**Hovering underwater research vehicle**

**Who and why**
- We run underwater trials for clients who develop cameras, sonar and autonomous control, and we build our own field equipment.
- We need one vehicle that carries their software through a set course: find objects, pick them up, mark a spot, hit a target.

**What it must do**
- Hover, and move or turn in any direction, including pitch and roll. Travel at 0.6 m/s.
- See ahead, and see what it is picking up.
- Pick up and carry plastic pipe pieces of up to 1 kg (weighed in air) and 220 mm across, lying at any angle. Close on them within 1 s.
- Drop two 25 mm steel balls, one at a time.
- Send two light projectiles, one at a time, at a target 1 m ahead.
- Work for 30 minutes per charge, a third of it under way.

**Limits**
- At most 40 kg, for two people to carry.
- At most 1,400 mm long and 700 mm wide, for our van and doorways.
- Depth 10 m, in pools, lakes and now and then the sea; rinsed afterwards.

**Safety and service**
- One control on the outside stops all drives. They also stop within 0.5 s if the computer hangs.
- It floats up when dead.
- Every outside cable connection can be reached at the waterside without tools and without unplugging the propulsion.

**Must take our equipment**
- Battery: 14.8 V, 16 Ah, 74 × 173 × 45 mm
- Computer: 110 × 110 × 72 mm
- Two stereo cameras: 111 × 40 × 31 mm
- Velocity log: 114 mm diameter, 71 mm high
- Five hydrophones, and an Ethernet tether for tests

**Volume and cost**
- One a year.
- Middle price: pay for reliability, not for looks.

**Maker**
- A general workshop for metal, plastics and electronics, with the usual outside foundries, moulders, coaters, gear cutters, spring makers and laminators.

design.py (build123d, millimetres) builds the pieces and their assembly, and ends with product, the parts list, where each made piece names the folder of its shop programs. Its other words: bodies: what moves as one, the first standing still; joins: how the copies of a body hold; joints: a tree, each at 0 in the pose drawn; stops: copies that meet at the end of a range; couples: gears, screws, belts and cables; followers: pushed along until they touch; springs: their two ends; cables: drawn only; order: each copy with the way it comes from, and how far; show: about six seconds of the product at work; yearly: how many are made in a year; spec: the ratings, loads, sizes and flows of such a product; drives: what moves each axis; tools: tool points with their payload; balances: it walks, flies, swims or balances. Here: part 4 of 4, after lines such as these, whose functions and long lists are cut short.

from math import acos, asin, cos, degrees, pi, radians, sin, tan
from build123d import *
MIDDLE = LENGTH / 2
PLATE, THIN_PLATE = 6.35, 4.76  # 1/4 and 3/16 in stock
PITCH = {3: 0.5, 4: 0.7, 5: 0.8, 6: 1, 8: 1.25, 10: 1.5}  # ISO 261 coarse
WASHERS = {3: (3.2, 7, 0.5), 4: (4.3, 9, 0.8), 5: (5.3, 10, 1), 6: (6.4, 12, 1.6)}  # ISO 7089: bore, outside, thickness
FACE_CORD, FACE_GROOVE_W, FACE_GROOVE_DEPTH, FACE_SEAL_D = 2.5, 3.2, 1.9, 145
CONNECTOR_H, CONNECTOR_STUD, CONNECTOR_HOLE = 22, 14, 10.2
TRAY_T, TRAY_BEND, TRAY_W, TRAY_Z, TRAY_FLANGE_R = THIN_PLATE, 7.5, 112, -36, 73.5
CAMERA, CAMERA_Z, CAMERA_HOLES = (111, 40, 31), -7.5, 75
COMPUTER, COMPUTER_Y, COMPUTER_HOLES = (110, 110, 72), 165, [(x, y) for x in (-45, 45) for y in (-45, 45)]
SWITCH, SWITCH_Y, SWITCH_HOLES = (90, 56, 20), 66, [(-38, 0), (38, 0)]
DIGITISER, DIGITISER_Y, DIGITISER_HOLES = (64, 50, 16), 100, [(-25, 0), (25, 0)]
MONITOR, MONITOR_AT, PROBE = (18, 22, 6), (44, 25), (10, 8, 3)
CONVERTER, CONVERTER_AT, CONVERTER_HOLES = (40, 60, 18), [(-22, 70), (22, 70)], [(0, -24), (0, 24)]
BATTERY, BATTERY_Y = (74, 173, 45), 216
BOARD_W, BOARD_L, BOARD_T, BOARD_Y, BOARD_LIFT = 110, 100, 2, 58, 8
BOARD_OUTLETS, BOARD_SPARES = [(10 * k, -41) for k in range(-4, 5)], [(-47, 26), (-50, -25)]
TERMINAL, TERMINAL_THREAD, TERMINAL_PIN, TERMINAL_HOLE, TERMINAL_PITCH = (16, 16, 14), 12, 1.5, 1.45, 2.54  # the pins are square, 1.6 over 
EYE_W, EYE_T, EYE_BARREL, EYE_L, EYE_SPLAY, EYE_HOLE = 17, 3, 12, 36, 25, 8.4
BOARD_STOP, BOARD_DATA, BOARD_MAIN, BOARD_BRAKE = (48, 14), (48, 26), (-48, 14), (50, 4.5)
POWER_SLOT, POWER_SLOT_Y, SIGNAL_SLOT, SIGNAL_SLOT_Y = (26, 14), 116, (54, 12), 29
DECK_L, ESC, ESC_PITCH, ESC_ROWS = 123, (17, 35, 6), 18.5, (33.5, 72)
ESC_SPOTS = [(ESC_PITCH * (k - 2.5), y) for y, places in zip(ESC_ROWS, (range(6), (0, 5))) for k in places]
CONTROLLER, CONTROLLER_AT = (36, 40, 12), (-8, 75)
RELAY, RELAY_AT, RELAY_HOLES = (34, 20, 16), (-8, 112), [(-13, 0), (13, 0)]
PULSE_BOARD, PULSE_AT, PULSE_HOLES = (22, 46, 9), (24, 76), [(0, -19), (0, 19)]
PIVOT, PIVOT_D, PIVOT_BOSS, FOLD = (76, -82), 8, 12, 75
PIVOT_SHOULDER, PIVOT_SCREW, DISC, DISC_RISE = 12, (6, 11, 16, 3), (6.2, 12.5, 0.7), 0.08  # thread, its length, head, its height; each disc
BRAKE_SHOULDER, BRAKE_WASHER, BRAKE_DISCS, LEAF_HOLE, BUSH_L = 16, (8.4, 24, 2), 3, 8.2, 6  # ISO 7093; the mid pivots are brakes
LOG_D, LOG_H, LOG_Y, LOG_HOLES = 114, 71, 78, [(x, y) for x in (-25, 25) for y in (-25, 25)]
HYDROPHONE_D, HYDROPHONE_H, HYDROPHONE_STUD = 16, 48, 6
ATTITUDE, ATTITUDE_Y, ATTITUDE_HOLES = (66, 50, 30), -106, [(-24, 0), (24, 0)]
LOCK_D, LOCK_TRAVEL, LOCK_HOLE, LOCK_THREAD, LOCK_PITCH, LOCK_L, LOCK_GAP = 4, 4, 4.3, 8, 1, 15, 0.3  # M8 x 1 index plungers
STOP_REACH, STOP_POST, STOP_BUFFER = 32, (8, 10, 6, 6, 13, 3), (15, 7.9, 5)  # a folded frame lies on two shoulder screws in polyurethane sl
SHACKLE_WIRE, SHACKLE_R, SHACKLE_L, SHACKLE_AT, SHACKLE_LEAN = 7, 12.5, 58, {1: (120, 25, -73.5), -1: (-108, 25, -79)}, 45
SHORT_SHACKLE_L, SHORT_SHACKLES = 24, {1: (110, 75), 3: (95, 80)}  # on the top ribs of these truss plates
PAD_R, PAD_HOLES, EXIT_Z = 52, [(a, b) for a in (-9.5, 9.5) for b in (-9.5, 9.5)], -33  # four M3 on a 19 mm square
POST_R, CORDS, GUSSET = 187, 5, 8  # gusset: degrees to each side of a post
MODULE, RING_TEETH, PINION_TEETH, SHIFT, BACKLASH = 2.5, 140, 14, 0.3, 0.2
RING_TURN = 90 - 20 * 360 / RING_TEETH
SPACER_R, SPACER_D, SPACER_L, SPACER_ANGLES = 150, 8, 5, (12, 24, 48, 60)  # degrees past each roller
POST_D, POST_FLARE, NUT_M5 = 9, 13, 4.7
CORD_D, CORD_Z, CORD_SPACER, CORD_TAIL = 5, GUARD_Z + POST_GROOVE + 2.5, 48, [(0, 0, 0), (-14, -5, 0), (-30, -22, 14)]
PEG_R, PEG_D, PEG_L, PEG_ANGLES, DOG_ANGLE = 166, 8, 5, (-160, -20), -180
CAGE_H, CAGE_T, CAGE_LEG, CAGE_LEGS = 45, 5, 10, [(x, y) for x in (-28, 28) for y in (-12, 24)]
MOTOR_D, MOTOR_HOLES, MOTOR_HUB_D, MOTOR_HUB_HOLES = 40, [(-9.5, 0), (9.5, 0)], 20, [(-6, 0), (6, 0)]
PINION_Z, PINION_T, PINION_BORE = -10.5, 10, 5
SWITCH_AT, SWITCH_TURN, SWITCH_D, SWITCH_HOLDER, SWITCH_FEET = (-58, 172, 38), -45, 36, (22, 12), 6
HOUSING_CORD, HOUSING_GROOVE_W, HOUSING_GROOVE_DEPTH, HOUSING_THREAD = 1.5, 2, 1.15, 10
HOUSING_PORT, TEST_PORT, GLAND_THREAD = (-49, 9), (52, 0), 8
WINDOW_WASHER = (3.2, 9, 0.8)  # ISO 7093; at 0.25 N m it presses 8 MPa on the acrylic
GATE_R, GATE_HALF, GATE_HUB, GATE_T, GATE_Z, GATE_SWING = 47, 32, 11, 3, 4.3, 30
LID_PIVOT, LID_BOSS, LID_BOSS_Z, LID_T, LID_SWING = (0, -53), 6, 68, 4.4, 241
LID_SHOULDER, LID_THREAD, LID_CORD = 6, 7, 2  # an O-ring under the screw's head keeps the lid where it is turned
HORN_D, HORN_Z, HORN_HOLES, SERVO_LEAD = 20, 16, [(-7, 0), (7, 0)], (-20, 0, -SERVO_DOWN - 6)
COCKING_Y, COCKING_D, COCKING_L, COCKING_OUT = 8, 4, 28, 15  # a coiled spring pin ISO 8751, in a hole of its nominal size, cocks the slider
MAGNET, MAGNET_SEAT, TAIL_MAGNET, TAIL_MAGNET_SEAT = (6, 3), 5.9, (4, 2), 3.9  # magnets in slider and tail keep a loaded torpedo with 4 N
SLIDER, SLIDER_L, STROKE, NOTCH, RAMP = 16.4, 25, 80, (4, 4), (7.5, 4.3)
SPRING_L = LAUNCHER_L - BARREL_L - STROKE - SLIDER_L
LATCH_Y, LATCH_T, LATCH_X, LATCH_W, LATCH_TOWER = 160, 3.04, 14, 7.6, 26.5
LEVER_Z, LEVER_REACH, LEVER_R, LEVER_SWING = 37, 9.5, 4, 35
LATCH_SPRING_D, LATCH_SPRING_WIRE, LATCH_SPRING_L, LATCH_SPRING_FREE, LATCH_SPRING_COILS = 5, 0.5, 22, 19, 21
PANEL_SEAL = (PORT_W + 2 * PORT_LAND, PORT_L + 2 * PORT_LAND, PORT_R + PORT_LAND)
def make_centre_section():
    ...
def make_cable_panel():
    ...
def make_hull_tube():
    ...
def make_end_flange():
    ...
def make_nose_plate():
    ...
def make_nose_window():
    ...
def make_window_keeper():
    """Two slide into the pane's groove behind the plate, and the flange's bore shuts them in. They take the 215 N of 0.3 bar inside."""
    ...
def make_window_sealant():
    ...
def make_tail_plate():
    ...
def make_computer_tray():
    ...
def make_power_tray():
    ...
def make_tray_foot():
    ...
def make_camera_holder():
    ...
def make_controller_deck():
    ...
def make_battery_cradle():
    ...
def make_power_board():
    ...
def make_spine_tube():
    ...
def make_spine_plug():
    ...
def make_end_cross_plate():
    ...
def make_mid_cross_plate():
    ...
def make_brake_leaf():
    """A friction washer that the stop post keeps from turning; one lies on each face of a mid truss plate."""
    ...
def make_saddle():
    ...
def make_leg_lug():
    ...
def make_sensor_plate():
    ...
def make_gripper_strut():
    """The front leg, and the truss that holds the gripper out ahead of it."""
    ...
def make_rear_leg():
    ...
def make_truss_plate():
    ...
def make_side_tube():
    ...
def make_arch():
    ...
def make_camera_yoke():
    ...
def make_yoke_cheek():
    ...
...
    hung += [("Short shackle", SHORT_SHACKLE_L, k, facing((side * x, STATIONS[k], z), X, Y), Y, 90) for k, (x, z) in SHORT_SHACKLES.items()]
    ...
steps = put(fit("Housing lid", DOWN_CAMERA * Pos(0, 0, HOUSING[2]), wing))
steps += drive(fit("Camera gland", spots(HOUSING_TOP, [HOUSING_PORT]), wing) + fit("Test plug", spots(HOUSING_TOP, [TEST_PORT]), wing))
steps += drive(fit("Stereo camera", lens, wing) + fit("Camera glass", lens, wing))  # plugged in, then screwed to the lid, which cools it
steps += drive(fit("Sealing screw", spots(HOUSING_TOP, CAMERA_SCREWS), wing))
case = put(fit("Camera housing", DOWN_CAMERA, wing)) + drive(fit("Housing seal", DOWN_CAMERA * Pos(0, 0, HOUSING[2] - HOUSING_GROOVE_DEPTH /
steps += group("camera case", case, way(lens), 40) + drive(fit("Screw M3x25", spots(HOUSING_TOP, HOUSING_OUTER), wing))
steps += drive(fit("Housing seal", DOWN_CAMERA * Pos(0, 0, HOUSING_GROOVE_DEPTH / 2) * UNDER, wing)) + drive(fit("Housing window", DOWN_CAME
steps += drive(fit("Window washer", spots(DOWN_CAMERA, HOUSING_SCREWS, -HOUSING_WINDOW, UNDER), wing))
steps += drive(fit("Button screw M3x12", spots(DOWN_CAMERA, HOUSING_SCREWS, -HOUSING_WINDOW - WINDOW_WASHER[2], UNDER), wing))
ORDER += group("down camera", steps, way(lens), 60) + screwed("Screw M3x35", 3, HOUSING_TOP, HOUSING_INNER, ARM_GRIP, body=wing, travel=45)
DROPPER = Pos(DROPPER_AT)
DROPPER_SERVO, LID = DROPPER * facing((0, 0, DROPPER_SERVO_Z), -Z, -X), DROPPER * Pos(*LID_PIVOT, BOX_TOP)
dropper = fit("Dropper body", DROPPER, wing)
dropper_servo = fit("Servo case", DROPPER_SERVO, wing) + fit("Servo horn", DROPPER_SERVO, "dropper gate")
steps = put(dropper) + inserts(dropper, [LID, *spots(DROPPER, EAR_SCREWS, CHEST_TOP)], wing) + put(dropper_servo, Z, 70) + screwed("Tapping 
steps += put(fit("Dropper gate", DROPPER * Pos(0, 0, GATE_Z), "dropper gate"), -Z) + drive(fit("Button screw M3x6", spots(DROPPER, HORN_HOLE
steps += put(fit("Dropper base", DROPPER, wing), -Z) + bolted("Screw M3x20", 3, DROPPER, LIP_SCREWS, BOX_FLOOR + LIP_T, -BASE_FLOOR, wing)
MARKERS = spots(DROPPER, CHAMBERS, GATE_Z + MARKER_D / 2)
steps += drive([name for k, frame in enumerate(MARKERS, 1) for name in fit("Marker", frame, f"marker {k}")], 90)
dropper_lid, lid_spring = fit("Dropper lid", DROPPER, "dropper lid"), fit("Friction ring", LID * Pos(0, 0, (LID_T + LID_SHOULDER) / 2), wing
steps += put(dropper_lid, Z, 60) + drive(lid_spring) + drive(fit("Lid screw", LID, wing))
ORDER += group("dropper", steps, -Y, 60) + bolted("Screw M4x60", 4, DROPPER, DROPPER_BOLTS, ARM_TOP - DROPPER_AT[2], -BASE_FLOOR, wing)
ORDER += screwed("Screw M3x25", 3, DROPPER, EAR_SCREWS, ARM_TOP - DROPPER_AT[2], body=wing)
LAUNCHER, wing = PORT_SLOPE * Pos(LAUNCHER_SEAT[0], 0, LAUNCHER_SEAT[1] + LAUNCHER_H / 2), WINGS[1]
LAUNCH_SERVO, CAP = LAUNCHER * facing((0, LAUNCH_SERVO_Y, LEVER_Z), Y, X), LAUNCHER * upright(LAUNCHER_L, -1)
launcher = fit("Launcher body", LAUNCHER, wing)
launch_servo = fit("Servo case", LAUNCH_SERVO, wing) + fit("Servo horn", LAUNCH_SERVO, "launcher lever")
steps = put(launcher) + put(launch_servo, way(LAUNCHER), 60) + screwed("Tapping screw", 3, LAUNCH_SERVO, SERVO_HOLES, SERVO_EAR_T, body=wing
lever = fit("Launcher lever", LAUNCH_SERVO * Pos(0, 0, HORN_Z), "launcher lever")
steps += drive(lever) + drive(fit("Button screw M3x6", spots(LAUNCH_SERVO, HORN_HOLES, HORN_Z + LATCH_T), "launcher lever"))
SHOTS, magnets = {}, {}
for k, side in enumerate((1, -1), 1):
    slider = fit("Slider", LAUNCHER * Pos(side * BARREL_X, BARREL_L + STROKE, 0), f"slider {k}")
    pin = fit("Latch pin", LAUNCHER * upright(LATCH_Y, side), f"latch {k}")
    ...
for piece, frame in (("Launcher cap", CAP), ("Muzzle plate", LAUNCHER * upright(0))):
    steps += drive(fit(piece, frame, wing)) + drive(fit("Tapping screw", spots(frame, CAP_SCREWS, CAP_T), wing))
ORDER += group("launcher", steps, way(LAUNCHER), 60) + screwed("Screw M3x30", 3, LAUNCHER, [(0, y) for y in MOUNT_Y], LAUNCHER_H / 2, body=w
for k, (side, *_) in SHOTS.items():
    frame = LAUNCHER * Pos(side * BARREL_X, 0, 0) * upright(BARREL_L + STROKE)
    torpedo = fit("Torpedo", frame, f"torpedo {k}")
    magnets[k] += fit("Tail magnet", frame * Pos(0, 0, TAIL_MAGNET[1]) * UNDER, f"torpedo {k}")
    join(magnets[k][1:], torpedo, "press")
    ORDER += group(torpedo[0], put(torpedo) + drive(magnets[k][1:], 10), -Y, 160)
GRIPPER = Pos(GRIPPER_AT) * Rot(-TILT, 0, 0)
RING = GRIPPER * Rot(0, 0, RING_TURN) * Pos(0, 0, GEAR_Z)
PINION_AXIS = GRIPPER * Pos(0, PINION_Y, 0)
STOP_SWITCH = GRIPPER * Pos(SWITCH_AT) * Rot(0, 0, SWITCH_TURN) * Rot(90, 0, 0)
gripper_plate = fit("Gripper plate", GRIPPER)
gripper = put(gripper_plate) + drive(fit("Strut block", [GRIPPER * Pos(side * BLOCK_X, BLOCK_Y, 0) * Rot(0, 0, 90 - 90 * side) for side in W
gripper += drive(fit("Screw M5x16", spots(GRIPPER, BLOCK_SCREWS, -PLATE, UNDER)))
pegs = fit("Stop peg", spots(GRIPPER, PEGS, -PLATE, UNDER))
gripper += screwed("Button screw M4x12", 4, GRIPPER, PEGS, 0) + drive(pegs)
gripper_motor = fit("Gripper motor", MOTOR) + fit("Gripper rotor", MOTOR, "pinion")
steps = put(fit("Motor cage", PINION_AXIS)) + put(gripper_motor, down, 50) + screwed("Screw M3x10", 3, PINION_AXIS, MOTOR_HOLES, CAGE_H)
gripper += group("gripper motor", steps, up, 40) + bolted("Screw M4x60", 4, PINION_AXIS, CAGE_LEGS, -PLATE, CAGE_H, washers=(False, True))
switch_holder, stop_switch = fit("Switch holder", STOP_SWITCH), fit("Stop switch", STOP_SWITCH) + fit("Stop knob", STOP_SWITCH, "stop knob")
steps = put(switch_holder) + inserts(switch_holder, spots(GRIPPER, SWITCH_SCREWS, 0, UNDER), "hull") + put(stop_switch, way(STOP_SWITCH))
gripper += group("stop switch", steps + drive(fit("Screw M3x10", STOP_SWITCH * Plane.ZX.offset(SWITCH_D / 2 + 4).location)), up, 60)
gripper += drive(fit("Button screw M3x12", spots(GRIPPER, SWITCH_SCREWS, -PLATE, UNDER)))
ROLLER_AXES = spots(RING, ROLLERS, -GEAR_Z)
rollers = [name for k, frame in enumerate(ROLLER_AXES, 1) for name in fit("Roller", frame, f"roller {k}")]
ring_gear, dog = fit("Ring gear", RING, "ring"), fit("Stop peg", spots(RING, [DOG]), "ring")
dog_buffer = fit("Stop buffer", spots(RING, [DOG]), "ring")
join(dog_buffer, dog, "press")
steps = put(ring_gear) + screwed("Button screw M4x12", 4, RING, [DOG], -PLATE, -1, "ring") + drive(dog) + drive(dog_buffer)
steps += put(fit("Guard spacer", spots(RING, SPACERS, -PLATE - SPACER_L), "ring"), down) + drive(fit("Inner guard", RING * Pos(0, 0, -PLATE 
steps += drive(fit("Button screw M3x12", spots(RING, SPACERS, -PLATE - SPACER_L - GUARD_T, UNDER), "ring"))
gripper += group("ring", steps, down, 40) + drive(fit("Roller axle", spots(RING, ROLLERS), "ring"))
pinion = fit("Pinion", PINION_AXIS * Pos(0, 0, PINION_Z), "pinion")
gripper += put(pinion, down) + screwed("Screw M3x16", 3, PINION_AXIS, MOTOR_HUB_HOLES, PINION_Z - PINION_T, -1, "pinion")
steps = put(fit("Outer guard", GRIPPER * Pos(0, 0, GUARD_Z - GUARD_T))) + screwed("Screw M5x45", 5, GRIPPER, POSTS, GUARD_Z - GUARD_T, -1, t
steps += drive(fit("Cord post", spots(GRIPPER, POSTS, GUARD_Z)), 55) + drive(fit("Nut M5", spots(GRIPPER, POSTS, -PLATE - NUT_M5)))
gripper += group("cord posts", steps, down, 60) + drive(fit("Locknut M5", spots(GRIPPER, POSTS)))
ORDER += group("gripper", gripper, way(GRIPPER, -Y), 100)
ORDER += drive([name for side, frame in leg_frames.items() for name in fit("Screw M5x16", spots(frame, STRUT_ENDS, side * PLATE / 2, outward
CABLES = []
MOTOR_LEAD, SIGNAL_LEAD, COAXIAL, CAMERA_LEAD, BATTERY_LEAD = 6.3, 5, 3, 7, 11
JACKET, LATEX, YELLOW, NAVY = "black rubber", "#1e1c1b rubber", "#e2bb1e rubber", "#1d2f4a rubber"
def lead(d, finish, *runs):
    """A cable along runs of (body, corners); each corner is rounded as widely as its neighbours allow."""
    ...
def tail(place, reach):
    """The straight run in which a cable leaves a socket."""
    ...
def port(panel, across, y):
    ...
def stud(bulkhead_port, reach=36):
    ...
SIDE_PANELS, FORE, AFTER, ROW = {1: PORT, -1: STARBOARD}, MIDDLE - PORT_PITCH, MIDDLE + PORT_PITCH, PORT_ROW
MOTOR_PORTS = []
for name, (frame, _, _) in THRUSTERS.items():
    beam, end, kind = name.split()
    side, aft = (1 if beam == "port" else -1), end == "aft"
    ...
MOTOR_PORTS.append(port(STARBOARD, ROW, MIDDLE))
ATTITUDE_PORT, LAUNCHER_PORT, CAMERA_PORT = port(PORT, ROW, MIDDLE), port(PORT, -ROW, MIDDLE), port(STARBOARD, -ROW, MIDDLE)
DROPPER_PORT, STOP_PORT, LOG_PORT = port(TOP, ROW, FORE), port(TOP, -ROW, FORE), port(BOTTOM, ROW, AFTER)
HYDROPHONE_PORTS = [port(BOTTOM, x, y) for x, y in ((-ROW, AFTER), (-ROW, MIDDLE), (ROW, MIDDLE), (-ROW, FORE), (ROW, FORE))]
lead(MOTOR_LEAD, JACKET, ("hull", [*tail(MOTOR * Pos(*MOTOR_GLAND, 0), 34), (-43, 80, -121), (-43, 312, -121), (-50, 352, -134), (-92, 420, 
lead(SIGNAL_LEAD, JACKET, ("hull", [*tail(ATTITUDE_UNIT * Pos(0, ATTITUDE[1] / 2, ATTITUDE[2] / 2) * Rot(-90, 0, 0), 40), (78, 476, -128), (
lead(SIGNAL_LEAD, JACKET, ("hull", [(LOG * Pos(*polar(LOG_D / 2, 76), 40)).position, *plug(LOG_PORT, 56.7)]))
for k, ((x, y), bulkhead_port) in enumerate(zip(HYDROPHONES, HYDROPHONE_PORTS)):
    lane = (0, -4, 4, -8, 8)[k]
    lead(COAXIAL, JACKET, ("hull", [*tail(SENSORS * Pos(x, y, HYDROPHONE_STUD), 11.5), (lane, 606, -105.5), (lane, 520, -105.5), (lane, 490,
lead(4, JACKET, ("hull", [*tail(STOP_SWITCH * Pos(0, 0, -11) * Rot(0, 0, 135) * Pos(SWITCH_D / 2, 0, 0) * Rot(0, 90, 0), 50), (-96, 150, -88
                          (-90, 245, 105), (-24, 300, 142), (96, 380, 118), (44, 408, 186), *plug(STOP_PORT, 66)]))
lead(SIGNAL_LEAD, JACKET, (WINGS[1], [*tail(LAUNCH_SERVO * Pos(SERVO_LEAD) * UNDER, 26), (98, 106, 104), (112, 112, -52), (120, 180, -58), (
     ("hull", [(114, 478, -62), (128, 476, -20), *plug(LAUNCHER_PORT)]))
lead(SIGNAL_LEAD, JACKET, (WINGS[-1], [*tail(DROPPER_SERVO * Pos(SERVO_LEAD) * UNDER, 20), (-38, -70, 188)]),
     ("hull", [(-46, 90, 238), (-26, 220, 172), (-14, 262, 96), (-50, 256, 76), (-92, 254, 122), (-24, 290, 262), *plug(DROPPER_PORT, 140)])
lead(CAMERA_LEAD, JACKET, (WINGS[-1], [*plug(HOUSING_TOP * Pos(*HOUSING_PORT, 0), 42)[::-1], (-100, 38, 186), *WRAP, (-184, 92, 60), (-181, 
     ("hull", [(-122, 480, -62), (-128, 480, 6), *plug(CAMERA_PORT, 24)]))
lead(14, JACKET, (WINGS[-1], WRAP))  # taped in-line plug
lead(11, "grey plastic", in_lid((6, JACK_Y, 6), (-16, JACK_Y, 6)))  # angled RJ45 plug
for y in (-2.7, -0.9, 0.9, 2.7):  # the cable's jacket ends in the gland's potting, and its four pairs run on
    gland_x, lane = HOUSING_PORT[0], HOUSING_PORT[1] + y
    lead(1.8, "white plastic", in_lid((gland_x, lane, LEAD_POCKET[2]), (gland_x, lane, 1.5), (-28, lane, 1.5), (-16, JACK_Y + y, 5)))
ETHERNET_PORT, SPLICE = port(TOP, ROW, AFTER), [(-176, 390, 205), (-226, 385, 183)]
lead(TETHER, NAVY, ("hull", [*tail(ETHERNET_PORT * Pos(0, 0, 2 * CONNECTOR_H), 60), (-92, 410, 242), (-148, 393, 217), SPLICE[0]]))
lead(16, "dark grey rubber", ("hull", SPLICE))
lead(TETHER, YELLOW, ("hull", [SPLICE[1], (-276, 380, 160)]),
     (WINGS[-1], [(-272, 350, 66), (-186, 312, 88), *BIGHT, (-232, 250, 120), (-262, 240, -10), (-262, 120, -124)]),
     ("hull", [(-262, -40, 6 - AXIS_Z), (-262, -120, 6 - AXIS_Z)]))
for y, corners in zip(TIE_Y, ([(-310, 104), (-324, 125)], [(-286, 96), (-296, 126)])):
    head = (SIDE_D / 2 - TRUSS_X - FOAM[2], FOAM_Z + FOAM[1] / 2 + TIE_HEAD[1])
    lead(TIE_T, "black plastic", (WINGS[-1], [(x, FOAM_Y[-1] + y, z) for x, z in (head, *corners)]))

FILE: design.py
for k, post in enumerate(POSTS):
    start = GRIPPER * Pos(Vector(post) * (1 - POST_D / 2 / POST_R)) * Pos(0, 0, CORD_Z)
    knot = RING * Rot(0, 0, 360 / CORDS * k + CORD_SPACER) * Pos(SPACER_R - SPACER_D / 2, 0, -PLATE - SPACER_L / 2)
    lead(CORD_D, LATEX, ("hull", [start.position]), ("ring", [knot.position]))
    lead(CORD_D, LATEX, ("ring", [(knot * Pos(corner)).position for corner in CORD_TAIL]))


# Wiring inside the hull
def wire(d, finish, start, end, *between):
    lead(d, finish, ("hull", [*start, *between, *end[::-1]]))


def upward(frame, x, y, z, reach):
    return tail(frame * Pos(x, y, z), reach)


def computer_socket(x, z):
    return tail(COMPUTING * Pos(x, COMPUTER_Y - COMPUTER[1] / 2, z) * Rot(90, 0, 0), 30)


def switch_socket(x, y=0):
    return upward(COMPUTING, x, SWITCH_Y + y, TRAY_Z + SWITCH[2], 24)


def converter_lead(k, x):
    """From a converter's end, up through the slot in the tray."""
    across, y = CONVERTER_AT[k][0] + x, CONVERTER_AT[k][1] + CONVERTER[1] / 2
    corners = [(y, TRAY_UNDER - CONVERTER[2] / 2 - 4), (POWER_SLOT_Y + 2, TRAY_UNDER - CONVERTER[2] / 2 - 4), (POWER_SLOT_Y + 2, 10)]
    return [(POWER * Pos(across, *corner)).position for corner in corners]


def pulse_socket(x, y, reach):
    return upward(DECK, PULSE_AT[0] + x, PULSE_AT[1] + y, TRAY_Z + PULSE_BOARD[2], reach)


def digitiser_lead(x):
    out = tail(COMPUTING * Pos(x, DIGITISER_Y - DIGITISER[1] / 2, TRAY_UNDER - DIGITISER[2] / 2) * Rot(90, 0, 0), DIGITISER_Y - DIGITISER[1] / 2 - SIGNAL_SLOT_Y + 2)
    return out + [(COMPUTING * Pos(x, SIGNAL_SLOT_Y - 2, -12)).position]


RED, GREY = "red rubber", "grey rubber"
for eye, side, finish in zip(EYES, (-1, 1), (RED, JACKET)):
    start, out = tail(eye * Pos(0, -EYE_L, EYE_BARREL / 2) * Rot(90, 0, 0), 8)
    wire(BATTERY_LEAD, finish, [start, out], [Vector(side * BATTERY[0] / 2, out.Y + 150, out.Z)], out + 110 * Y)
    lead(16, finish, ("hull", [out + 30 * Y, out + 80 * Y]))  # anti-spark plug
for k, ((x, y), outlet, bulkhead_port) in enumerate(zip(sorted(ESC_SPOTS + [CONTROLLER_AT], reverse=True), BOARD_OUTLETS, MOTOR_PORTS[4:] + MOTOR_PORTS[:4])):
    top = TRAY_Z + (CONTROLLER if (x, y) == CONTROLLER_AT else ESC)[2]
    wire(5.5, RED, upward(BOARD, *outlet, BOARD_T, 20), upward(DECK, x, y - 12, top, 14))
    if y == ESC_ROWS[0]:
        wire(4.5, JACKET, stud(bulkhead_port, 30 + k), tail(DECK * Pos(x, y - ESC[1] / 2, top - ESC[2] / 2) * Rot(90, 0, 0), 40))
    elif (x, y) == CONTROLLER_AT:
        wire(4.5, JACKET, upward(DECK, x - 8, y + 8, top, 18), upward(RELAY_SEAT, -8, 3, RELAY[2], 14))
        wire(4.5, JACKET, stud(bulkhead_port, 30 + k), upward(RELAY_SEAT, 6, 0, RELAY[2], 15), (-0.75 * x, 560, 8))
    else:
        wire(4.5, JACKET, stud(bulkhead_port, 30 + k), upward(DECK, x, y + 12, top, 16), (-0.75 * x, 560, 12))
    if (x, y) != CONTROLLER_AT:
        wire(1.5, "white rubber", pulse_socket(2 * k - 8, -14, 9), upward(DECK, x, y + 2, top, 12))
wire(3, GREY, upward(DECK, CONTROLLER_AT[0] - 12, CONTROLLER_AT[1], TRAY_Z + CONTROLLER[2], 12), computer_socket(-8, 8))
for k, outlet in enumerate(BOARD_SPARES):
    wire(4, RED, converter_lead(k, -9), upward(BOARD, *outlet, BOARD_T, 36))
wire(4, RED, converter_lead(1, 8)[:2] + [(POWER * Pos(CONVERTER_AT[1][0] + 8, POWER_SLOT_Y + 2, 12)).position], pulse_socket(0, 14, 15))
for x, end in zip((-4, 0, 4, 8), (computer_socket(-40, 10), switch_socket(-36), stud(LOG_PORT, 50), stud(ATTITUDE_PORT))):
    wire(2.5, RED, converter_lead(0, x), end, (x - 15, 560, 10))
for y, start in zip((-6, 0, 6), (stud(DROPPER_PORT), stud(LAUNCHER_PORT), computer_socket(-24, 24))):
    wire(4.5, GREY, start, pulse_socket(y, y, 15), (y - 24, 560, 14))
wire(2.5, GREY, stud(STOP_PORT, 50), upward(BOARD, *BOARD_STOP, BOARD_T, 40))
wire(2.5, GREY, upward(RELAY_SEAT, -14, -6, RELAY[2], 10), upward(BOARD, *BOARD_BRAKE, BOARD_T, 36))
for side, finish in ((-1, RED), (1, JACKET)):
    wire(1.5, finish, stud(MAIN_PORT * Pos(2 * side, 0, 0), 50), upward(BOARD, BOARD_MAIN[0], BOARD_MAIN[1] + side, BOARD_T, 40 + side))
for x, start in zip((-8, 8, 24, 40), (upward(BOARD, *BOARD_DATA, BOARD_T, 44), stud(LOG_PORT, 70), stud(ATTITUDE_PORT, 50), stud(port(TOP, -ROW, AFTER), 44))):
    wire(3, GREY, start, computer_socket(x, 24))
wire(2.5, GREY, upward(MONITOR_SEAT, 0, 6, MONITOR[2], 40), computer_socket(46, 12))
for probe, slot, y in zip((*PROBES, NOSE_PROBE), (COMPUTING * Pos(0, SIGNAL_SLOT_Y + 2), POWER * Pos(0, POWER_SLOT_Y + 2), COMPUTING * Pos(0, SIGNAL_SLOT_Y + 2)), (-8, -3, 2)):
    start = (probe * Pos(0, 0, PROBE[2])).position
    wire(1.5, GREY, [start, *[Vector(start.X, slot.position.Y, z) for z in (start.Z, 6)]], upward(MONITOR_SEAT, 4, y, MONITOR[2], 36))
wire(1.5, GREY, upward(SUMP_PROBE, 0, 0, PROBE[2], 70), upward(MONITOR_SEAT, -4, -8, MONITOR[2], 33))
for x, start in zip((-18, 0, 18), (stud(ETHERNET_PORT, 56), stud(CAMERA_PORT, 50), computer_socket(18, 8))):
    wire(4.5, "blue rubber", start, switch_socket(x, -12))
wire(4.5, "blue rubber", tail(NOSE_CAMERA * Pos(0, -5, -CAMERA[2]) * UNDER, 24), switch_socket(36), (0, 77, 50), (-24, 225, 50))
for x, end in zip((-20, -12, -4, 4, 12, 20), [*(stud(bulkhead_port, 40) for bulkhead_port in HYDROPHONE_PORTS), computer_socket(32, -2)]):
    wire(2.5, GREY, digitiser_lead(x), end)


if __name__ == "__main__":
    assembly = Compound(children=[
        *copies("Spine tube", make_spine_tube()),  # Spine tube
        *copies("Mid cross plate", make_mid_cross_plate()),  # Mid cross plate
        *copies("End cross plate", make_end_cross_plate()),  # End cross plate
        *copies("Spine plug", make_spine_plug()),  # Spine plug
        *copies("Saddle", make_saddle()),  # Saddle
        *copies("Leg lug", make_leg_lug()),  # Leg lug
        *copies("Sensor plate", make_sensor_plate()),  # Sensor plate
        *copies("Gripper strut", make_gripper_strut()),  # Gripper strut
        *copies("Rear leg", make_rear_leg()),  # Rear leg
        *copies("Hydrophone", make_hydrophone()),  # Hydrophone
        *copies("Anode", make_anode()),  # Anode
        *copies("Velocity log", make_velocity_log()),  # Velocity log
        *copies("Attitude unit", module(ATTITUDE, ATTITUDE_HOLES, 5, 10)),  # Attitude unit
        *copies("Keel float", make_keel_float()),  # Keel float
        *copies("Keel tie", make_keel_tie()),  # Keel tie
        *copies("Centre section", make_centre_section()),  # Centre section
        *copies("Panel seal", laid_ring(*PANEL_SEAL, FACE_CORD)),  # Panel seal
        *copies("Depth sensor", bulkhead(14, 15)),  # Depth sensor
        *copies("Blanking plug", bulkhead(7, 13)),  # Blanking plug
        *copies("Connector", bulkhead(CONNECTOR_H, 13)),  # Connector
        *copies("Servo connector", bulkhead(CONNECTOR_H, 13)),  # Servo connector
        *copies("Stop connector", bulkhead(CONNECTOR_H, 13)),  # Stop connector
        *copies("Camera connector", bulkhead(CONNECTOR_H, 13)),  # Camera connector
        *copies("Serial connector", bulkhead(CONNECTOR_H, 13)),  # Serial connector
        *copies("Coaxial connector", bulkhead(CONNECTOR_H, 13)),  # Coaxial connector
        *copies("Main switch", make_main_switch()),  # Main switch
        *copies("Main knob", make_main_knob()),  # Main knob
        *copies("Ethernet connector", bulkhead(2 * CONNECTOR_H, 15.5)),  # Ethernet connector
        *copies("Cable panel", make_cable_panel()),  # Cable panel
        *copies("Power tray", make_power_tray()),  # Power tray
        *copies("Computer tray", make_computer_tray()),  # Computer tray
        *copies("Leak probe", module(PROBE)),  # Leak probe
        *copies("Hull monitor", module(MONITOR)),  # Hull monitor
        *copies("Signal slot edging", edging(*SIGNAL_SLOT)),  # Signal slot edging
        *copies("Power slot edging", edging(*POWER_SLOT)),  # Power slot edging
        *copies("Digitiser", module(DIGITISER, DIGITISER_HOLES)),  # Digitiser
        *copies("Converter 12 V", module(CONVERTER, CONVERTER_HOLES, fins=5)),  # Converter 12 V
        *copies("Converter 7 V", module(CONVERTER, CONVERTER_HOLES, fins=5)),  # Converter 7 V
        *copies("Computer", module(COMPUTER, COMPUTER_HOLES, fins=12)),  # Computer
        *copies("Ethernet switch", module(SWITCH, SWITCH_HOLES)),  # Ethernet switch
        *copies("Camera holder", make_camera_holder()),  # Camera holder
        *copies("Tray foot", make_tray_foot()),  # Tray foot
        *copies("Stereo camera", make_stereo_camera()),  # Stereo camera
        *copies("Camera glass", make_camera_glass()),  # Camera glass
        *copies("Power board", make_power_board()),  # Power board
        *copies("Terminal", make_terminal()),  # Terminal
        *copies("Short standoff", standoff(BOARD_LIFT)),  # Short standoff
        *copies("Main fuse", make_main_fuse()),  # Main fuse
        *copies("Cable eye", make_cable_eye()),  # Cable eye
        *copies("Battery", module(BATTERY)),  # Battery
        *copies("Battery cradle", make_battery_cradle()),  # Battery cradle
        *copies("Battery strap", make_battery_strap()),  # Battery strap
        *copies("Controller deck", make_controller_deck()),  # Controller deck
        *copies("Speed controller", module(ESC)),  # Speed controller
        *copies("Gripper controller", module(CONTROLLER)),  # Gripper controller
        *copies("Brake relay", module(RELAY, RELAY_HOLES)),  # Brake relay
        *copies("Pulse board", module(PULSE_BOARD, PULSE_HOLES)),  # Pulse board
        *copies("Tube seal", o_ring(148, 3.5)),  # Tube seal
        *copies("Hull tube", make_hull_tube()),  # Hull tube
        *copies("Locking cord", make_locking_cord()),  # Locking cord
        *copies("End flange", make_end_flange()),  # End flange
        *copies("Nose plate", make_nose_plate()),  # Nose plate
        *copies("End seal", o_ring(FACE_SEAL_D - FACE_CORD, FACE_CORD)),  # End seal
        *copies("Nose window", make_nose_window()),  # Nose window
        *copies("Window keeper", make_window_keeper()),  # Window keeper
        *copies("Window sealant", make_window_sealant()),  # Window sealant
        *copies("Tail plate", make_tail_plate()),  # Tail plate
        *copies("Vacuum plug", bulkhead(10, 15)),  # Vacuum plug
        *copies("Relief valve", bulkhead(16, 15)),  # Relief valve
        *copies("Truss plate", make_truss_plate()),  # Truss plate
        *copies("Side tube", make_side_tube()),  # Side tube
        *copies("Pivot bush", make_pivot_bush()),  # Pivot bush
        *copies("Plain bush", make_plain_bush()),  # Plain bush
        *copies("Frame buffer", make_frame_buffer()),  # Frame buffer
        *copies("Launcher mount", make_launcher_mount()),  # Launcher mount
        *copies("Mount cap", make_mount_cap()),  # Mount cap
        *copies("Lift bracket", make_lift_bracket()),  # Lift bracket
        *copies("Thruster stator", make_thruster_stator()),  # Thruster stator
        *copies("Thruster rotor", make_thruster_rotor()),  # Thruster rotor
        *copies("Thruster bearing", make_thruster_bearing()),  # Thruster bearing
        *copies("Thruster body", make_thruster_body()),  # Thruster body
        *copies("Thruster screw", make_thruster_screw()),  # Thruster screw
        *copies("Right propeller", make_right_propeller()),  # Right propeller
        *copies("Corner bracket", make_corner_bracket()),  # Corner bracket
        *copies("Bracket cap", make_bracket_cap()),  # Bracket cap
        *copies("Left propeller", make_left_propeller()),  # Left propeller
        *copies("Float", make_float()),  # Float
        *copies("Float tie", make_float_tie()),  # Float tie
        *copies("Tan trim float", make_trim_float()),  # Tan trim float
        *copies("Trim tie", make_trim_tie()),  # Trim tie
        *copies("Black trim float", make_trim_float()),  # Black trim float
        *copies("Pivot screw", shoulder_screw(PIVOT_D, PIVOT_SHOULDER, *PIVOT_SCREW)),  # Pivot screw

        *copies("Brake screw", shoulder_screw(PIVOT_D, BRAKE_SHOULDER, *PIVOT_SCREW)),  # Brake screw
        *copies("Brake washer", washer(*BRAKE_WASHER)),  # Brake washer
        *copies("Brake leaf", make_brake_leaf()),  # Brake leaf
        *copies("Stop post", shoulder_screw(*STOP_POST)),  # Stop post
        *copies("Stop buffer", make_stop_buffer()),  # Stop buffer
        *copies("Disc spring", make_disc_spring()),  # Disc spring
        *copies("Orange trim float", make_trim_float()),  # Orange trim float
        *copies("Tether tie", make_tether_tie()),  # Tether tie
        *copies("Arch", make_arch()),  # Arch
        *copies("Plunger", make_plunger()),  # Plunger
        *copies("Plunger body", make_plunger_body()),  # Plunger body
        *copies("Camera yoke", make_camera_yoke()),  # Camera yoke
        *copies("Camera arm", make_camera_arm()),  # Camera arm
        *copies("Yoke cheek", make_yoke_cheek()),  # Yoke cheek
        *copies("Fender washer", washer(4.3, 19, 1.2)),  # Fender washer
        *copies("Long shackle", make_long_shackle()),  # Long shackle
        *copies("Short shackle", make_short_shackle()),  # Short shackle
        *copies("Housing lid", make_housing_lid()),  # Housing lid
        *copies("Camera housing", make_camera_housing()),  # Camera housing
        *copies("Housing seal", laid_ring(*HOUSING_SEAL, HOUSING_CORD)),  # Housing seal
        *copies("Camera gland", bulkhead(CONNECTOR_H, 13, GLAND_THREAD, GLAND_THREAD)),  # Camera gland
        *copies("Test plug", bulkhead(7, 13, GLAND_THREAD, GLAND_THREAD)),  # Test plug
        *copies("Sealing screw", cap_screw(4, 22)),  # Sealing screw
        *copies("Housing window", make_housing_window()),  # Housing window
        *copies("Window washer", washer(*WINDOW_WASHER)),  # Window washer
        *copies("Dropper body", make_dropper_body()),  # Dropper body
        *copies("Servo case", make_servo_case()),  # Servo case
        *copies("Servo horn", make_servo_horn()),  # Servo horn
        *copies("Dropper gate", make_dropper_gate()),  # Dropper gate
        *copies("Dropper base", make_dropper_base()),  # Dropper base
        *copies("Marker", make_marker()),  # Marker
        *copies("Dropper lid", make_dropper_lid()),  # Dropper lid
        *copies("Friction ring", o_ring(4, LID_CORD)),  # Friction ring
        *copies("Lid screw", shoulder_screw(4, LID_SHOULDER, 3, LID_THREAD, 7, 3)),  # Lid screw
        *copies("Launcher body", make_launcher_body()),  # Launcher body
        *copies("Launcher lever", make_launcher_lever()),  # Launcher lever
        *copies("Slider", make_slider()),  # Slider
        *copies("Magnet", magnet(*MAGNET)),  # Magnet
        *copies("Tail magnet", magnet(*TAIL_MAGNET)),  # Tail magnet
        *copies("Cocking pin", spring_pin(COCKING_D, COCKING_L)),  # Cocking pin
        *copies("Latch pin", make_latch_pin()),  # Latch pin
        *copies("Launch spring", make_launch_spring()),  # Launch spring
        *copies("Latch spring", make_latch_spring()),  # Latch spring
        *copies("Launcher cap", make_launcher_cap()),  # Launcher cap
        *copies("Muzzle plate", make_muzzle_plate()),  # Muzzle plate
        *copies("Torpedo", make_torpedo()),  # Torpedo
        *copies("Gripper plate", make_gripper_plate()),  # Gripper plate
        *copies("Strut block", make_strut_block()),  # Strut block
        *copies("Stop peg", make_stop_peg()),  # Stop peg
        *copies("Gripper motor", make_gripper_motor()),  # Gripper motor
        *copies("Gripper rotor", make_gripper_rotor()),  # Gripper rotor
        *copies("Motor cage", make_motor_cage()),  # Motor cage
        *copies("Switch holder", make_switch_holder()),  # Switch holder
        *copies("Stop switch", make_stop_switch()),  # Stop switch
        *copies("Stop knob", make_stop_knob()),  # Stop knob
        *copies("Roller", make_roller()),  # Roller
        *copies("Ring gear", make_ring_gear()),  # Ring gear
        *copies("Guard spacer", make_guard_spacer()),  # Guard spacer
        *copies("Inner guard", make_inner_guard()),  # Inner guard
        *copies("Roller axle", shoulder_screw(8, 18, 6, 6, 13, 3)),  # Roller axle
        *copies("Pinion", make_pinion()),  # Pinion
        *copies("Outer guard", make_outer_guard()),  # Outer guard
        *copies("Cord post", make_cord_post()),  # Cord post
        *copies("Bulkhead nut", nut(10, locking=False)),  # Bulkhead nut
        *copies("Button screw M3x12", button_screw(3, 12)),  # Button screw M3x12
        *copies("Button screw M3x6", button_screw(3, 6)),  # Button screw M3x6
        *copies("Button screw M4x12", button_screw(4, 12)),  # Button screw M4x12
        *copies("Button screw M4x16", button_screw(4, 16)),  # Button screw M4x16
        *copies("Button screw M4x20", button_screw(4, 20)),  # Button screw M4x20
        *copies("Button screw M4x30", button_screw(4, 30)),  # Button screw M4x30
        *copies("Insert", heat_insert()),  # Insert
        *copies("Locknut M3", nut(3)),  # Locknut M3
        *copies("Locknut M4", nut(4)),  # Locknut M4
        *copies("Locknut M5", nut(5)),  # Locknut M5
        *copies("Locknut M6", nut(6)),  # Locknut M6
        *copies("Nut M5", nut(5, locking=False)),  # Nut M5
        *copies("Screw M3x10", cap_screw(3, 10)),  # Screw M3x10
        *copies("Screw M3x12", cap_screw(3, 12)),  # Screw M3x12
        *copies("Screw M3x16", cap_screw(3, 16)),  # Screw M3x16
        *copies("Screw M3x20", cap_screw(3, 20)),  # Screw M3x20
        *copies("Screw M3x25", cap_screw(3, 25)),  # Screw M3x25
        *copies("Screw M3x30", cap_screw(3, 30)),  # Screw M3x30
        *copies("Screw M3x35", cap_screw(3, 35)),  # Screw M3x35
        *copies("Screw M3x6", cap_screw(3, 6)),  # Screw M3x6
        *copies("Screw M3x8", cap_screw(3, 8)),  # Screw M3x8
        *copies("Screw M4x10", cap_screw(4, 10)),  # Screw M4x10
        *copies("Screw M4x16", cap_screw(4, 16)),  # Screw M4x16
        *copies("Screw M4x35", cap_screw(4, 35)),  # Screw M4x35
        *copies("Screw M4x50", cap_screw(4, 50)),  # Screw M4x50
        *copies("Screw M4x60", cap_screw(4, 60)),  # Screw M4x60
        *copies("Screw M5x12", cap_screw(5, 12)),  # Screw M5x12
        *copies("Screw M5x16", cap_screw(5, 16)),  # Screw M5x16
        *copies("Screw M5x45", cap_screw(5, 45)),  # Screw M5x45
        *copies("Screw M6x16", cap_screw(6, 16)),  # Screw M6x16
        *copies("Screw M6x35", cap_screw(6, 35)),  # Screw M6x35
        *copies("Screw M8x12", cap_screw(8, 12)),  # Screw M8x12
        *copies("Tapping screw", tapping_screw()),  # Tapping screw
        *copies("Thin nut M8x1", nut(8, locking=False)),  # Thin nut M8x1
        *copies("Vent screw", make_vent_screw()),  # Vent screw
        *copies("Washer M3", washer(*WASHERS[3])),  # Washer M3
        *copies("Washer M4", washer(*WASHERS[4])),  # Washer M4
        *copies("Washer M5", washer(*WASHERS[5])),  # Washer M5
        *copies("Washer M6", washer(*WASHERS[6])),  # Washer M6
    ])


def made(material, finish, *names):
    return {name: {"folder": name.lower().replace(" ", "_"), "material": material, "finish": finish} for name in names}


def bought(what, material, finish, grams, *threads):
    return {"bought": what, "material": material, "finish": finish, "grams": grams} | ({"threads": list(threads)} if threads else {})


def thread(size, start, end, male=False):
    return {"male": male, "d": size, "pitch": PITCH[size], "from": list(start), "to": list(end)}


def floor_threads(points, size=3, depth=7, z=0):
    return [thread(size, (x, y, z), (x, y, z + depth)) for x, y in points]


def hinge(name, on, frame, swing=None, **more):
    return {"name": name, "type": "hinge", "on": on, "moves": name, "at": point(frame), "axis": way(frame)} | ({"range": swing} if swing else {}) | more


def slide(name, on, frame, direction, stroke, **more):
    return {"name": name, "type": "slide", "on": on, "moves": name, "at": point(frame), "axis": way(frame, direction), "range": [0, stroke]} | more


ALUMINIUM, STAINLESS = "aluminium 6061-T6", "stainless steel 316"
BLACK, TAN = "#161616 anodised aluminium", "#d2b06a foam"
THRUSTER = "flooded brushless thruster 16 V 390 W, 50 N, 76 mm propeller"
GRIPPER_DRIVE = "flooded brushless underwater motor 16 V 200 W, 0.5 N m"
SERVO = "waterproof servo, standard case, 7.4 V, 3.2 N m"
STEREO = "wide-angle stereo camera, power over Ethernet, 7 W"
STOP_UNIT = "magnetic stop switch, potted reed 30 V 0.5 A, with detent knob"
MAIN_UNIT = "rotary bulkhead switch M10 with face seal and detent knob, 30 V 1 A"
PLUNGER = "stainless index plunger M8x1, pin 4, travel 4, with rest position"
STUD = thread(10, (0, 0, 0), (0, 0, -CONNECTOR_STUD), male=True)
STANDARDS = {"Screw": "ISO4762", "Button screw": "ISO7380", "Locknut": "ISO10511", "Nut": "ISO4032", "Thin nut": "ISO4035", "Washer": "ISO7089"}
PEG_ANGLE = 2 * degrees(asin((PEG_D + STOP_BUFFER[0]) / 4 / PEG_R)) + 0.05
RING_RANGE = [round(PEG_ANGLES[0] + PEG_ANGLE - DOG_ANGLE - RING_TURN, 1), round(PEG_ANGLES[1] - PEG_ANGLE - DOG_ANGLE - RING_TURN, 1)]
PINS_OUT = {name: LOCK_TRAVEL for name in PINS}
LIFTS, DRIVES = ([name for name in THRUSTERS if name.endswith(kind)] for kind in ("lift", "drive"))

product = {
    "name": "Hovering research vehicle with ring gripper",
    "yearly": 1,
    "pieces": {
        **made("mild steel S235", "black paint", "Spine tube", "Spine plug", "End cross plate", "Mid cross plate", "Saddle", "Leg lug", "Sensor plate"),
        **made(ALUMINIUM, "#38332f anodised aluminium", "Gripper strut", "Rear leg", "Gripper plate", "Ring gear", "Strut block", "Stop peg"),
        **made(ALUMINIUM, BLACK, "Side tube", "Arch", "Camera yoke", "Yoke cheek", "Cable panel"),
        **made(ALUMINIUM, "#6b2622 anodised aluminium", "Truss plate"),
        **made(ALUMINIUM, "#a82a1e anodised aluminium", "End flange"),
        **made(ALUMINIUM, "#17254d anodised aluminium", "Centre section"),
        **made(ALUMINIUM, "aluminium", "Nose plate", "Tail plate", "Camera housing", "Housing lid"),
        **made("aluminium 5052-H32", "aluminium", "Computer tray", "Power tray", "Controller deck"),
        **made("acrylic", "clear", "Hull tube", "Nose window", "Housing window", "Dropper base", "Outer guard", "Inner guard"),
        **made("ASA", "black plastic", "Camera holder"),  # it bears the warm camera
        **made("PETG", "black plastic", "Tray foot", "Corner bracket", "Lift bracket", "Camera arm", "Dropper body", "Dropper lid",
               "Motor cage", "Switch holder", "Launcher body", "Launcher mount", "Mount cap", "Bracket cap", "Battery cradle"),
        **made("acetal (POM)", "black plastic", "Cord post", "Guard spacer", "Dropper gate", "Launcher cap", "Muzzle plate", "Window keeper"),
        **made("acetal (POM)", "white plastic", "Roller", "Slider"),
        **made("stainless steel 304", "stainless steel", "Latch pin", "Launcher lever", "Launch spring", "Latch spring"),  # the springs are of hard-drawn wire
        **made("TPU", "black rubber", "Pinion", "Stop buffer"),
        **made("phenolic laminate", "#4a2f1b plastic", "Brake leaf"),
        **made("HDPE", "black plastic", "Torpedo"),  # UHMW polyethylene
        **made("foam", TAN, "Float"),  # all floats are rigid closed-cell PVC of 60 kg/m3
        **made("foam", "black foam", "Keel float"),
        **{f"{colour} trim float": {"folder": "trim_float", "material": "foam", "finish": finish}
           for colour, finish in (("Tan", TAN), ("Orange", "#c8641e foam"), ("Black", "black foam"))},
        **made("FR4", "green", "Power board"),
        "Thruster body": bought(THRUSTER, "PC", "black plastic", 230, *[thread(3, (PAD_R, a, b), (PAD_R - 6, a, b)) for a, b in PAD_HOLES]),
        "Thruster screw": bought(THRUSTER, STAINLESS, "stainless steel", 0.15),
        "Thruster stator": bought(THRUSTER, "steel and copper in epoxy", "dark green plastic", 40),
        "Thruster bearing": bought(THRUSTER, "acetal (POM)", "white plastic", 0.2),
        "Thruster rotor": bought(THRUSTER, "steel", "blackened steel", 100),
        "Right propeller": bought(THRUSTER, "PC", "#3c6fd0 plastic", 17),
        "Left propeller": bought(THRUSTER, "PC", "#3c6fd0 plastic", 17),
        "Gripper motor": bought(GRIPPER_DRIVE, "steel and copper in epoxy", "black plastic", 120, *floor_threads(MOTOR_HOLES, depth=-7)),
        "Gripper rotor": bought(GRIPPER_DRIVE, "steel", "blackened steel", 90, *floor_threads(MOTOR_HUB_HOLES, depth=8, z=PINION_Z - CAGE_H + CAGE_T)),
        "Servo case": bought(SERVO, "aluminium", BLACK, 78),
        "Servo horn": bought(SERVO, "aluminium", "aluminium", 4, *floor_threads(HORN_HOLES, depth=-4, z=HORN_Z)),
        "Stereo camera": bought(STEREO, "aluminium", "aluminium", 185, *floor_threads(CAMERA_SCREWS, 4, 8, -CAMERA[2])),
        "Camera glass": bought(STEREO, "glass", "#17120f plastic", 9),
        "Stop switch": bought(STOP_UNIT, "acetal (POM)", "black plastic", 45, thread(3, (0, SWITCH_D / 2, 0), (0, SWITCH_D / 2 - 8, 0))),
        "Stop knob": bought(STOP_UNIT, "aluminium", "aluminium", 28),
        "Velocity log": bought("Doppler velocity log 600 kHz, 12 V 3 W, RS-232", "polyurethane", "dark blue plastic", 1900, *floor_threads(LOG_HOLES, 5, 10)),
        "Attitude unit": bought("gyro attitude unit without magnetometer, in a sealed case, 12 V 1 W, RS-232", "aluminium", "orange paint", 220, *floor_threads(ATTITUDE_HOLES, 5, 10)),
        "Hydrophone": bought("hydrophone 10 to 100 kHz, M6 stud", "polyurethane", "black rubber", 40, thread(6, (0, 0, 0), (0, 0, -HYDROPHONE_STUD), male=True)),
        "Anode": bought("aluminium-indium sacrificial anode 30 x 10, M6 stud", "aluminium", "grey metal", 20, thread(6, (0, 0, 0), (0, 0, -HYDROPHONE_STUD), male=True)),
        "Hull monitor": bought("I2C pressure and temperature board with four leak inputs, 5 V", "FR4", "green plastic", 3),
        "Leak probe": bought("sponge-tipped leak probe with adhesive back", "FR4", "blue plastic", 0.5),
        "Computer": bought("embedded GPU computer 9 to 20 V 60 W, with heat sink and fan", "aluminium", "dark grey paint", 870, *floor_threads(COMPUTER_HOLES)),
        "Ethernet switch": bought("five-port Ethernet switch with PoE booster, 12 V 20 W", "aluminium", "black paint", 160, *floor_threads(SWITCH_HOLES)),
        "Digitiser": bought("eight-channel USB hydrophone amplifier and digitiser, 5 V 2 W", "aluminium", "aluminium", 70, *floor_threads(DIGITISER_HOLES)),
        "Converter 12 V": bought("DC converter 12 V 10 A, fused", "aluminium", "aluminium", 90, *floor_threads(CONVERTER_HOLES)),
        "Converter 7 V": bought("DC converter 7.4 V 10 A, fused", "aluminium", "aluminium", 90, *floor_threads(CONVERTER_HOLES)),
        "Battery": bought("lithium polymer pack 4S 14.8 V 16 Ah 15C, with protection board and thermistor", "lithium polymer", "blue plastic", 1350),
        "Main fuse": bought("MEGA bolt-down fuse 250 A 32 V, M8 holes", "copper", "dark grey plastic", 18),
        "Terminal": bought("press-fit power terminal 16 x 16, 36 pins, M8, 320 A", "brass", "tin", 27, *floor_threads([(0, 0)], 8, -TERMINAL_THREAD, TERMINAL[2])),
        "Cable eye": bought("tubular crimp lug 35 mm2, M8", "copper", "tin", 20),
        "Signal slot edging": bought("rubber edge channel for 5 mm sheet, 125 long", "rubber EPDM", "black rubber", 2),
        "Power slot edging": bought("rubber edge channel for 5 mm sheet, 73 long", "rubber EPDM", "black rubber", 1),
        "Frame buffer": bought("rubber edge channel for 6 mm plate, 22 long", "rubber EPDM", "black rubber", 0.5),
        "Speed controller": bought("reversing brushless speed controller 7 to 26 V 30 A", "FR4", "blue plastic", 16),
        "Gripper controller": bought("field-oriented brushless controller 8 to 26 V 20 A, with forced-current position mode and USB", "FR4", "black plastic", 25),
        "Brake relay": bought("twin changeover relay module, contacts 20 A, coils 9 to 16 V 0.12 A", "FR4", "black plastic", 16, *floor_threads(RELAY_HOLES)),
        "Pulse board": bought("18-channel USB pulse-width output board, 5 V logic, 7.4 V 10 A bus", "FR4", "green plastic", 10, *floor_threads(PULSE_HOLES)),
        **{name: bought(f"keyed underwater bulkhead connector M10 with its plug and face seal, {insert}", "aluminium", BLACK, 22, STUD)
           for name, insert in (("Connector", "three poles 30 A"), ("Servo connector", "three poles 5 A"), ("Stop connector", "two poles 5 A"), ("Serial connector", "six poles 2 A"),
                                ("Camera connector", "eight poles for Ethernet with 48 V power"), ("Coaxial connector", "coaxial 50 ohm"))},
        "Main switch": bought(MAIN_UNIT, "aluminium", BLACK, 12, STUD),
        "Main knob": bought(MAIN_UNIT, "aluminium", BLACK, 8),
        "Ethernet connector": bought("underwater circular eight-pin Ethernet connector M10 with its plug and face seal", "brass and neoprene", "black rubber", 60, STUD),
        "Depth sensor": bought("depth sensor 30 bar, M10 bulkhead with face seal, 3.3 V", "aluminium", "#a82a1e anodised aluminium", 14, STUD),
        "Blanking plug": bought("blank bulkhead plug M10 with face seal", "aluminium", BLACK, 7, STUD),
        "Vacuum plug": bought("vacuum vent and plug M10 with face seal", "aluminium", BLACK, 10, STUD),
        "Relief valve": bought("pressure relief valve M10 with face seal, opens outward at 0.3 bar", "aluminium", BLACK, 14, STUD),
        "Window sealant": bought("marine polyurethane glazing sealant for acrylic, on its primer, 2 ml", "polyurethane", "black rubber", 2.4),
        "Locking cord": bought("nylon locking cord 2 x 485 with pull tab", "PA6", "black plastic", 1.8),
        "Test plug": bought("vacuum vent and plug M8 with face seal", "aluminium", BLACK, 6, thread(GLAND_THREAD, (0, 0, 0), (0, 0, -GLAND_THREAD), male=True)),
        "Sealing screw": bought("socket cap sealing screw M4 x 22, with an O-ring under its head", STAINLESS, "stainless steel", 3, thread(4, (0, 0, 0), (0, 0, -22), male=True)),
        "Window washer": bought("large washer ISO 7093 M3, stainless", STAINLESS, "stainless steel", 0.35),
        "Camera gland": bought("potted cable penetrator M8 with face seal", "aluminium", BLACK, 12, thread(GLAND_THREAD, (0, 0, 0), (0, 0, -GLAND_THREAD), male=True)),
        "Bulkhead nut": {"bought": "ISO4035 M10", "material": ALUMINIUM, "finish": BLACK},
        "Vent screw": {"bought": "ISO4026 M5x6", "material": STAINLESS, "finish": "blackened steel"},
        "Tube seal": {"bought": "ORING 148x3.5", "material": "rubber NBR"},
        "End seal": {"bought": "ORING 142.5x2.5", "material": "rubber NBR"},
        "Panel seal": bought("O-ring 99 x 2.5, laid in its groove", "rubber NBR", "black rubber", 2),
        "Housing seal": bought("O-ring 99 x 1.5, laid in its groove", "rubber NBR", "black rubber", 0.7),
        "Battery strap": bought("hook-and-loop strap 20 x 300", "fabric", "black fabric", 6),
        "Float tie": bought("cable tie 4.8 x 500, nylon, 220 N", "PA6", "black plastic", 3.2),
        "Keel tie": bought("cable tie 4.8 x 400, nylon, 220 N", "PA6", "black plastic", 2.8),
        "Trim tie": bought("cable tie 4.8 x 280, nylon, 220 N", "PA6", "black plastic", 1.6),
        "Tether tie": bought("cable tie 4.8 x 160, nylon, 220 N", "PA6", "black plastic", 1),
        "Long shackle": bought("long D shackle, 7 mm wire, for an M6 pin", STAINLESS, "stainless steel", 55, thread(6, (4 - SHACKLE_R, SHACKLE_L, 0), (-4 - SHACKLE_R, SHACKLE_L, 0))),
        "Short shackle": bought("D shackle, 7 mm wire, for an M6 pin", STAINLESS, "stainless steel", 35, thread(6, (4 - SHACKLE_R, SHORT_SHACKLE_L, 0), (-4 - SHACKLE_R, SHORT_SHACKLE_L, 0))),
        "Plunger body": bought(PLUNGER, STAINLESS, "stainless steel", 6, thread(LOCK_THREAD, (0, 0, LOCK_L - 1), (0, 0, 0), male=True) | {"pitch": LOCK_PITCH}),
        "Plunger": bought(PLUNGER, "stainless pin with a PA6 knob", "black plastic", 6),
        "Pivot bush": bought("flanged plain bush 8 x 10 x 5.5, flange 15, plastic", "acetal (POM)", "dark grey plastic", 0.4),
        "Pivot screw": bought("low-head shoulder screw 8 x 12, M6 x 11, stainless", STAINLESS, "stainless steel", 11, thread(6, (0, 0, 0), (0, 0, -PIVOT_SCREW[1]), male=True)),
        "Plain bush": bought("plain bush 8 x 10 x 6, plastic", "acetal (POM)", "dark grey plastic", 0.25),
        "Brake screw": bought("low-head shoulder screw 8 x 16, M6 x 11, stainless", STAINLESS, "stainless steel", 13, thread(6, (0, 0, 0), (0, 0, -PIVOT_SCREW[1]), male=True)),
        "Brake washer": bought("large washer ISO 7093 M8, stainless", STAINLESS, "stainless steel", 6.3),
        "Stop post": bought("low-head shoulder screw 8 x 10, M6 x 6, stainless", STAINLESS, "stainless steel", 8, thread(6, (0, 0, 0), (0, 0, -STOP_POST[3]), male=True)),
        "Disc spring": bought("stainless disc spring 12.5 x 6.2 x 0.7, 660 N", "stainless spring steel 301", "stainless steel", 0.5),
        "Roller axle": bought("low-head shoulder screw 8 x 18, M6 x 6, black stainless", STAINLESS, "blackened steel", 12, thread(6, (0, 0, 0), (0, 0, -6), male=True)),
        "Lid screw": bought("shoulder screw 4 x 6, M3 x 7, stainless", STAINLESS, "stainless steel", 2, thread(3, (0, 0, 0), (0, 0, -LID_THREAD), male=True)),
        "Cocking pin": bought("coiled spring pin ISO 8751 4 x 28, light duty, stainless", "stainless spring steel 301", "stainless steel", 1.2),
        "Magnet": bought("epoxy-coated neodymium disc magnet 6 x 3, 9 N", "neodymium in epoxy", "black plastic", 0.65),
        "Tail magnet": bought("epoxy-coated neodymium disc magnet 4 x 2, 4 N", "neodymium in epoxy", "black plastic", 0.19),
        "Fender washer": bought("fender washer M4, 19 x 1.2, stainless", STAINLESS, "stainless steel", 2.6),
        "Short standoff": bought("male-female hexagon standoff M3 x 8 + 6", "brass", "brass", 1.5, thread(3, (0, 0, 0), (0, 0, -6), male=True), *floor_threads([(0, 0)], depth=-6, z=BOARD_LIFT)),
        "Marker": {"bought": "BALL 25", "material": STAINLESS, "finish": "blackened steel"},
        "Insert": {"bought": "INSERT M3x6"},
        "Friction ring": {"bought": "ORING 4x2", "material": "rubber NBR"},
        "Tapping screw": {"bought": "TAPPING 2.9x9.5", "material": STAINLESS, "finish": "stainless steel"},
        **{name: {"bought": f"{STANDARDS[kind]} {size}", "material": STAINLESS, "finish": "stainless steel"}
           for name in PLACES for kind, _, size in [name.rpartition(" ")] if kind in STANDARDS},
    },
    "bodies": BODIES,
    "joins": JOINS,

    "joints": [
        # The plungers hold the frames shut. Once they are out, each frame's four brake leaves hold it anywhere: 1980 N at a radius of 8.7
        # give 21 N m dry and 14 wet, and the end pivots 2 more, where the starboard frame's weight asks 7.4 at most and the port frame's 5.6
        *[hinge(wing, "hull", Pos(side * PIVOT[0], MIDDLE, PIVOT[1]) * upright(0, -side), [0, FOLD], after=PINS_OUT, holds_by=[leaves[side][0], trusses[side][1]])
          for side, wing in WINGS.items()],
        *[slide(name, WINGS[-1], frame, Z, LOCK_TRAVEL) for name, frame in PINS.items()],
        *[hinge(name, name.split()[0] + " frame", frame) for name, (frame, _, _) in THRUSTERS.items()],
        hinge("ring", "hull", RING, RING_RANGE),
        hinge("pinion", "hull", PINION_AXIS),
        *[hinge(f"roller {k}", "ring", frame) for k, frame in enumerate(ROLLER_AXES, 1)],
        hinge("stop knob", "hull", STOP_SWITCH, holds_by=stop_switch),
        hinge("main knob", "hull", MAIN_PORT, holds_by=main_switch),
        hinge("dropper gate", WINGS[-1], DROPPER, [-GATE_SWING, GATE_SWING]),
        hinge("dropper lid", WINGS[-1], LID, [-LID_SWING, 0], holds_by=lid_spring + dropper_lid),
        *[slide(f"marker {k}", WINGS[-1], frame, -Z, 60, comes_out=True) for k, frame in enumerate(MARKERS, 1)],
        hinge("launcher lever", WINGS[1], LAUNCH_SERVO, [-LEVER_SWING, LEVER_SWING]),
        *[slide(f"latch {k}", WINGS[1], LAUNCHER * Pos(side * LATCH_X, LATCH_Y, 0), Z, 5.5) for k, (side, *_) in SHOTS.items()],
        *[slide(f"slider {k}", WINGS[1], PLACE_OF[slider], -Y, STROKE, after={"launcher lever": -side * LEVER_SWING}) for k, (side, slider, *_) in SHOTS.items()],
        *[slide(f"torpedo {k}", f"slider {k}", PLACE_OF[f"Torpedo-{k}"], Z, 160, loose=True, holds_by=magnets[k]) for k in SHOTS],
    ],
    "stops": [
        *[{"joint": "ring", "at": at, "between": [dog_buffer[0], peg]} for at, peg in zip(RING_RANGE, pegs)],
        *[{"joint": wing, "at": 0, "between": buffers[side][:1] + centre} for side, wing in WINGS.items()],
        *[{"joint": wing, "at": FOLD, "between": [trusses[side][1], fold_stops[side][0]]} for side, wing in WINGS.items()],
        *[{"joint": f"slider {k}", "at": STROKE, "between": [slider, launcher[0]]} for k, (_, slider, *_) in SHOTS.items()],
    ],
    "couples": [{"follows": "pinion", "drive": "ring", "ratio": -RING_TEETH / PINION_TEETH, "between": pinion + ring_gear},
                *[{"follows": f"roller {k}", "drive": "ring", "between": [roller] + gripper_plate, "friction": True} for k, roller in enumerate(rollers, 1)]],
    "followers": [{"joint": f"latch {k}", "between": [pin, lever[0]], "toward": -1} for k, (_, _, pin, *_) in SHOTS.items()]
    + [{"joint": f"marker {k}", "between": [f"Marker-{k}", "Dropper gate-1"], "toward": 1} for k in (1, 2)],
    "springs": [
        *[{"copy": spring, "from": [WINGS[1], point(PLACE_OF[spring])], "to": [f"slider {k}", point(PLACE_OF[spring], 0, 0, SPRING_L)]} for k, (*_, spring, _) in SHOTS.items()],
        *[{"copy": spring, "from": [WINGS[1], point(PLACE_OF[spring])], "to": [f"latch {k}", point(PLACE_OF[spring], 0, 0, LATCH_SPRING_L)]} for k, (*_, spring) in SHOTS.items()],
    ],
    "drives": [
        *[{"joint": name, "by": stator + rotor, "rated": 0.5, "peak": 0.9, "speed": 21000} for name, (_, stator, rotor) in THRUSTERS.items()],
        {"joint": "ring", "by": gripper_motor, "rated": 3, "peak": 4.5, "speed": 360},  # 0.5 N m through 10 : 1, less a tenth
        {"joint": "dropper gate", "by": dropper_servo, "rated": 1, "peak": 3.2, "speed": 400},
        {"joint": "launcher lever", "by": launch_servo, "rated": 1, "peak": 3.2, "speed": 400},
    ],
    "tools": [{"on": gripper_plate[0], "at": point(GRIPPER, 0, 0, CORD_Z), "payload_kg": 1}],  # plastic pipe, weighed in air
    "balances": True,  # it swims: with its cables it weighs 35 kg and displaces 35.3 litres, centred 17 above its centre of mass
    "cables": CABLES,
    "order": ORDER,
    "show": [
        {"move": PINS_OUT, "seconds": 0.3},
        {"move": {wing: 50 for wing in WINGS.values()}, "seconds": 1},
        {"move": {wing: 0 for wing in WINGS.values()}, "seconds": 1},
        {"move": {name: 0 for name in PINS}, "seconds": 0.3},
        {"move": {"ring": RING_RANGE[1], **{name: 720 for name in DRIVES}}, "seconds": 1.3},
        {"move": {"dropper gate": GATE_SWING, "launcher lever": -LEVER_SWING}, "seconds": 0.5},
        {"move": {"slider 1": STROKE, "torpedo 1": 160}, "seconds": 0.5},
        {"move": {"ring": RING_RANGE[0], **{name: 720 for name in LIFTS}}, "seconds": 1.3},
    ],
    "spec": {"grams": 36000, "size": [540, 1220, None], "volts": 14.8},
}
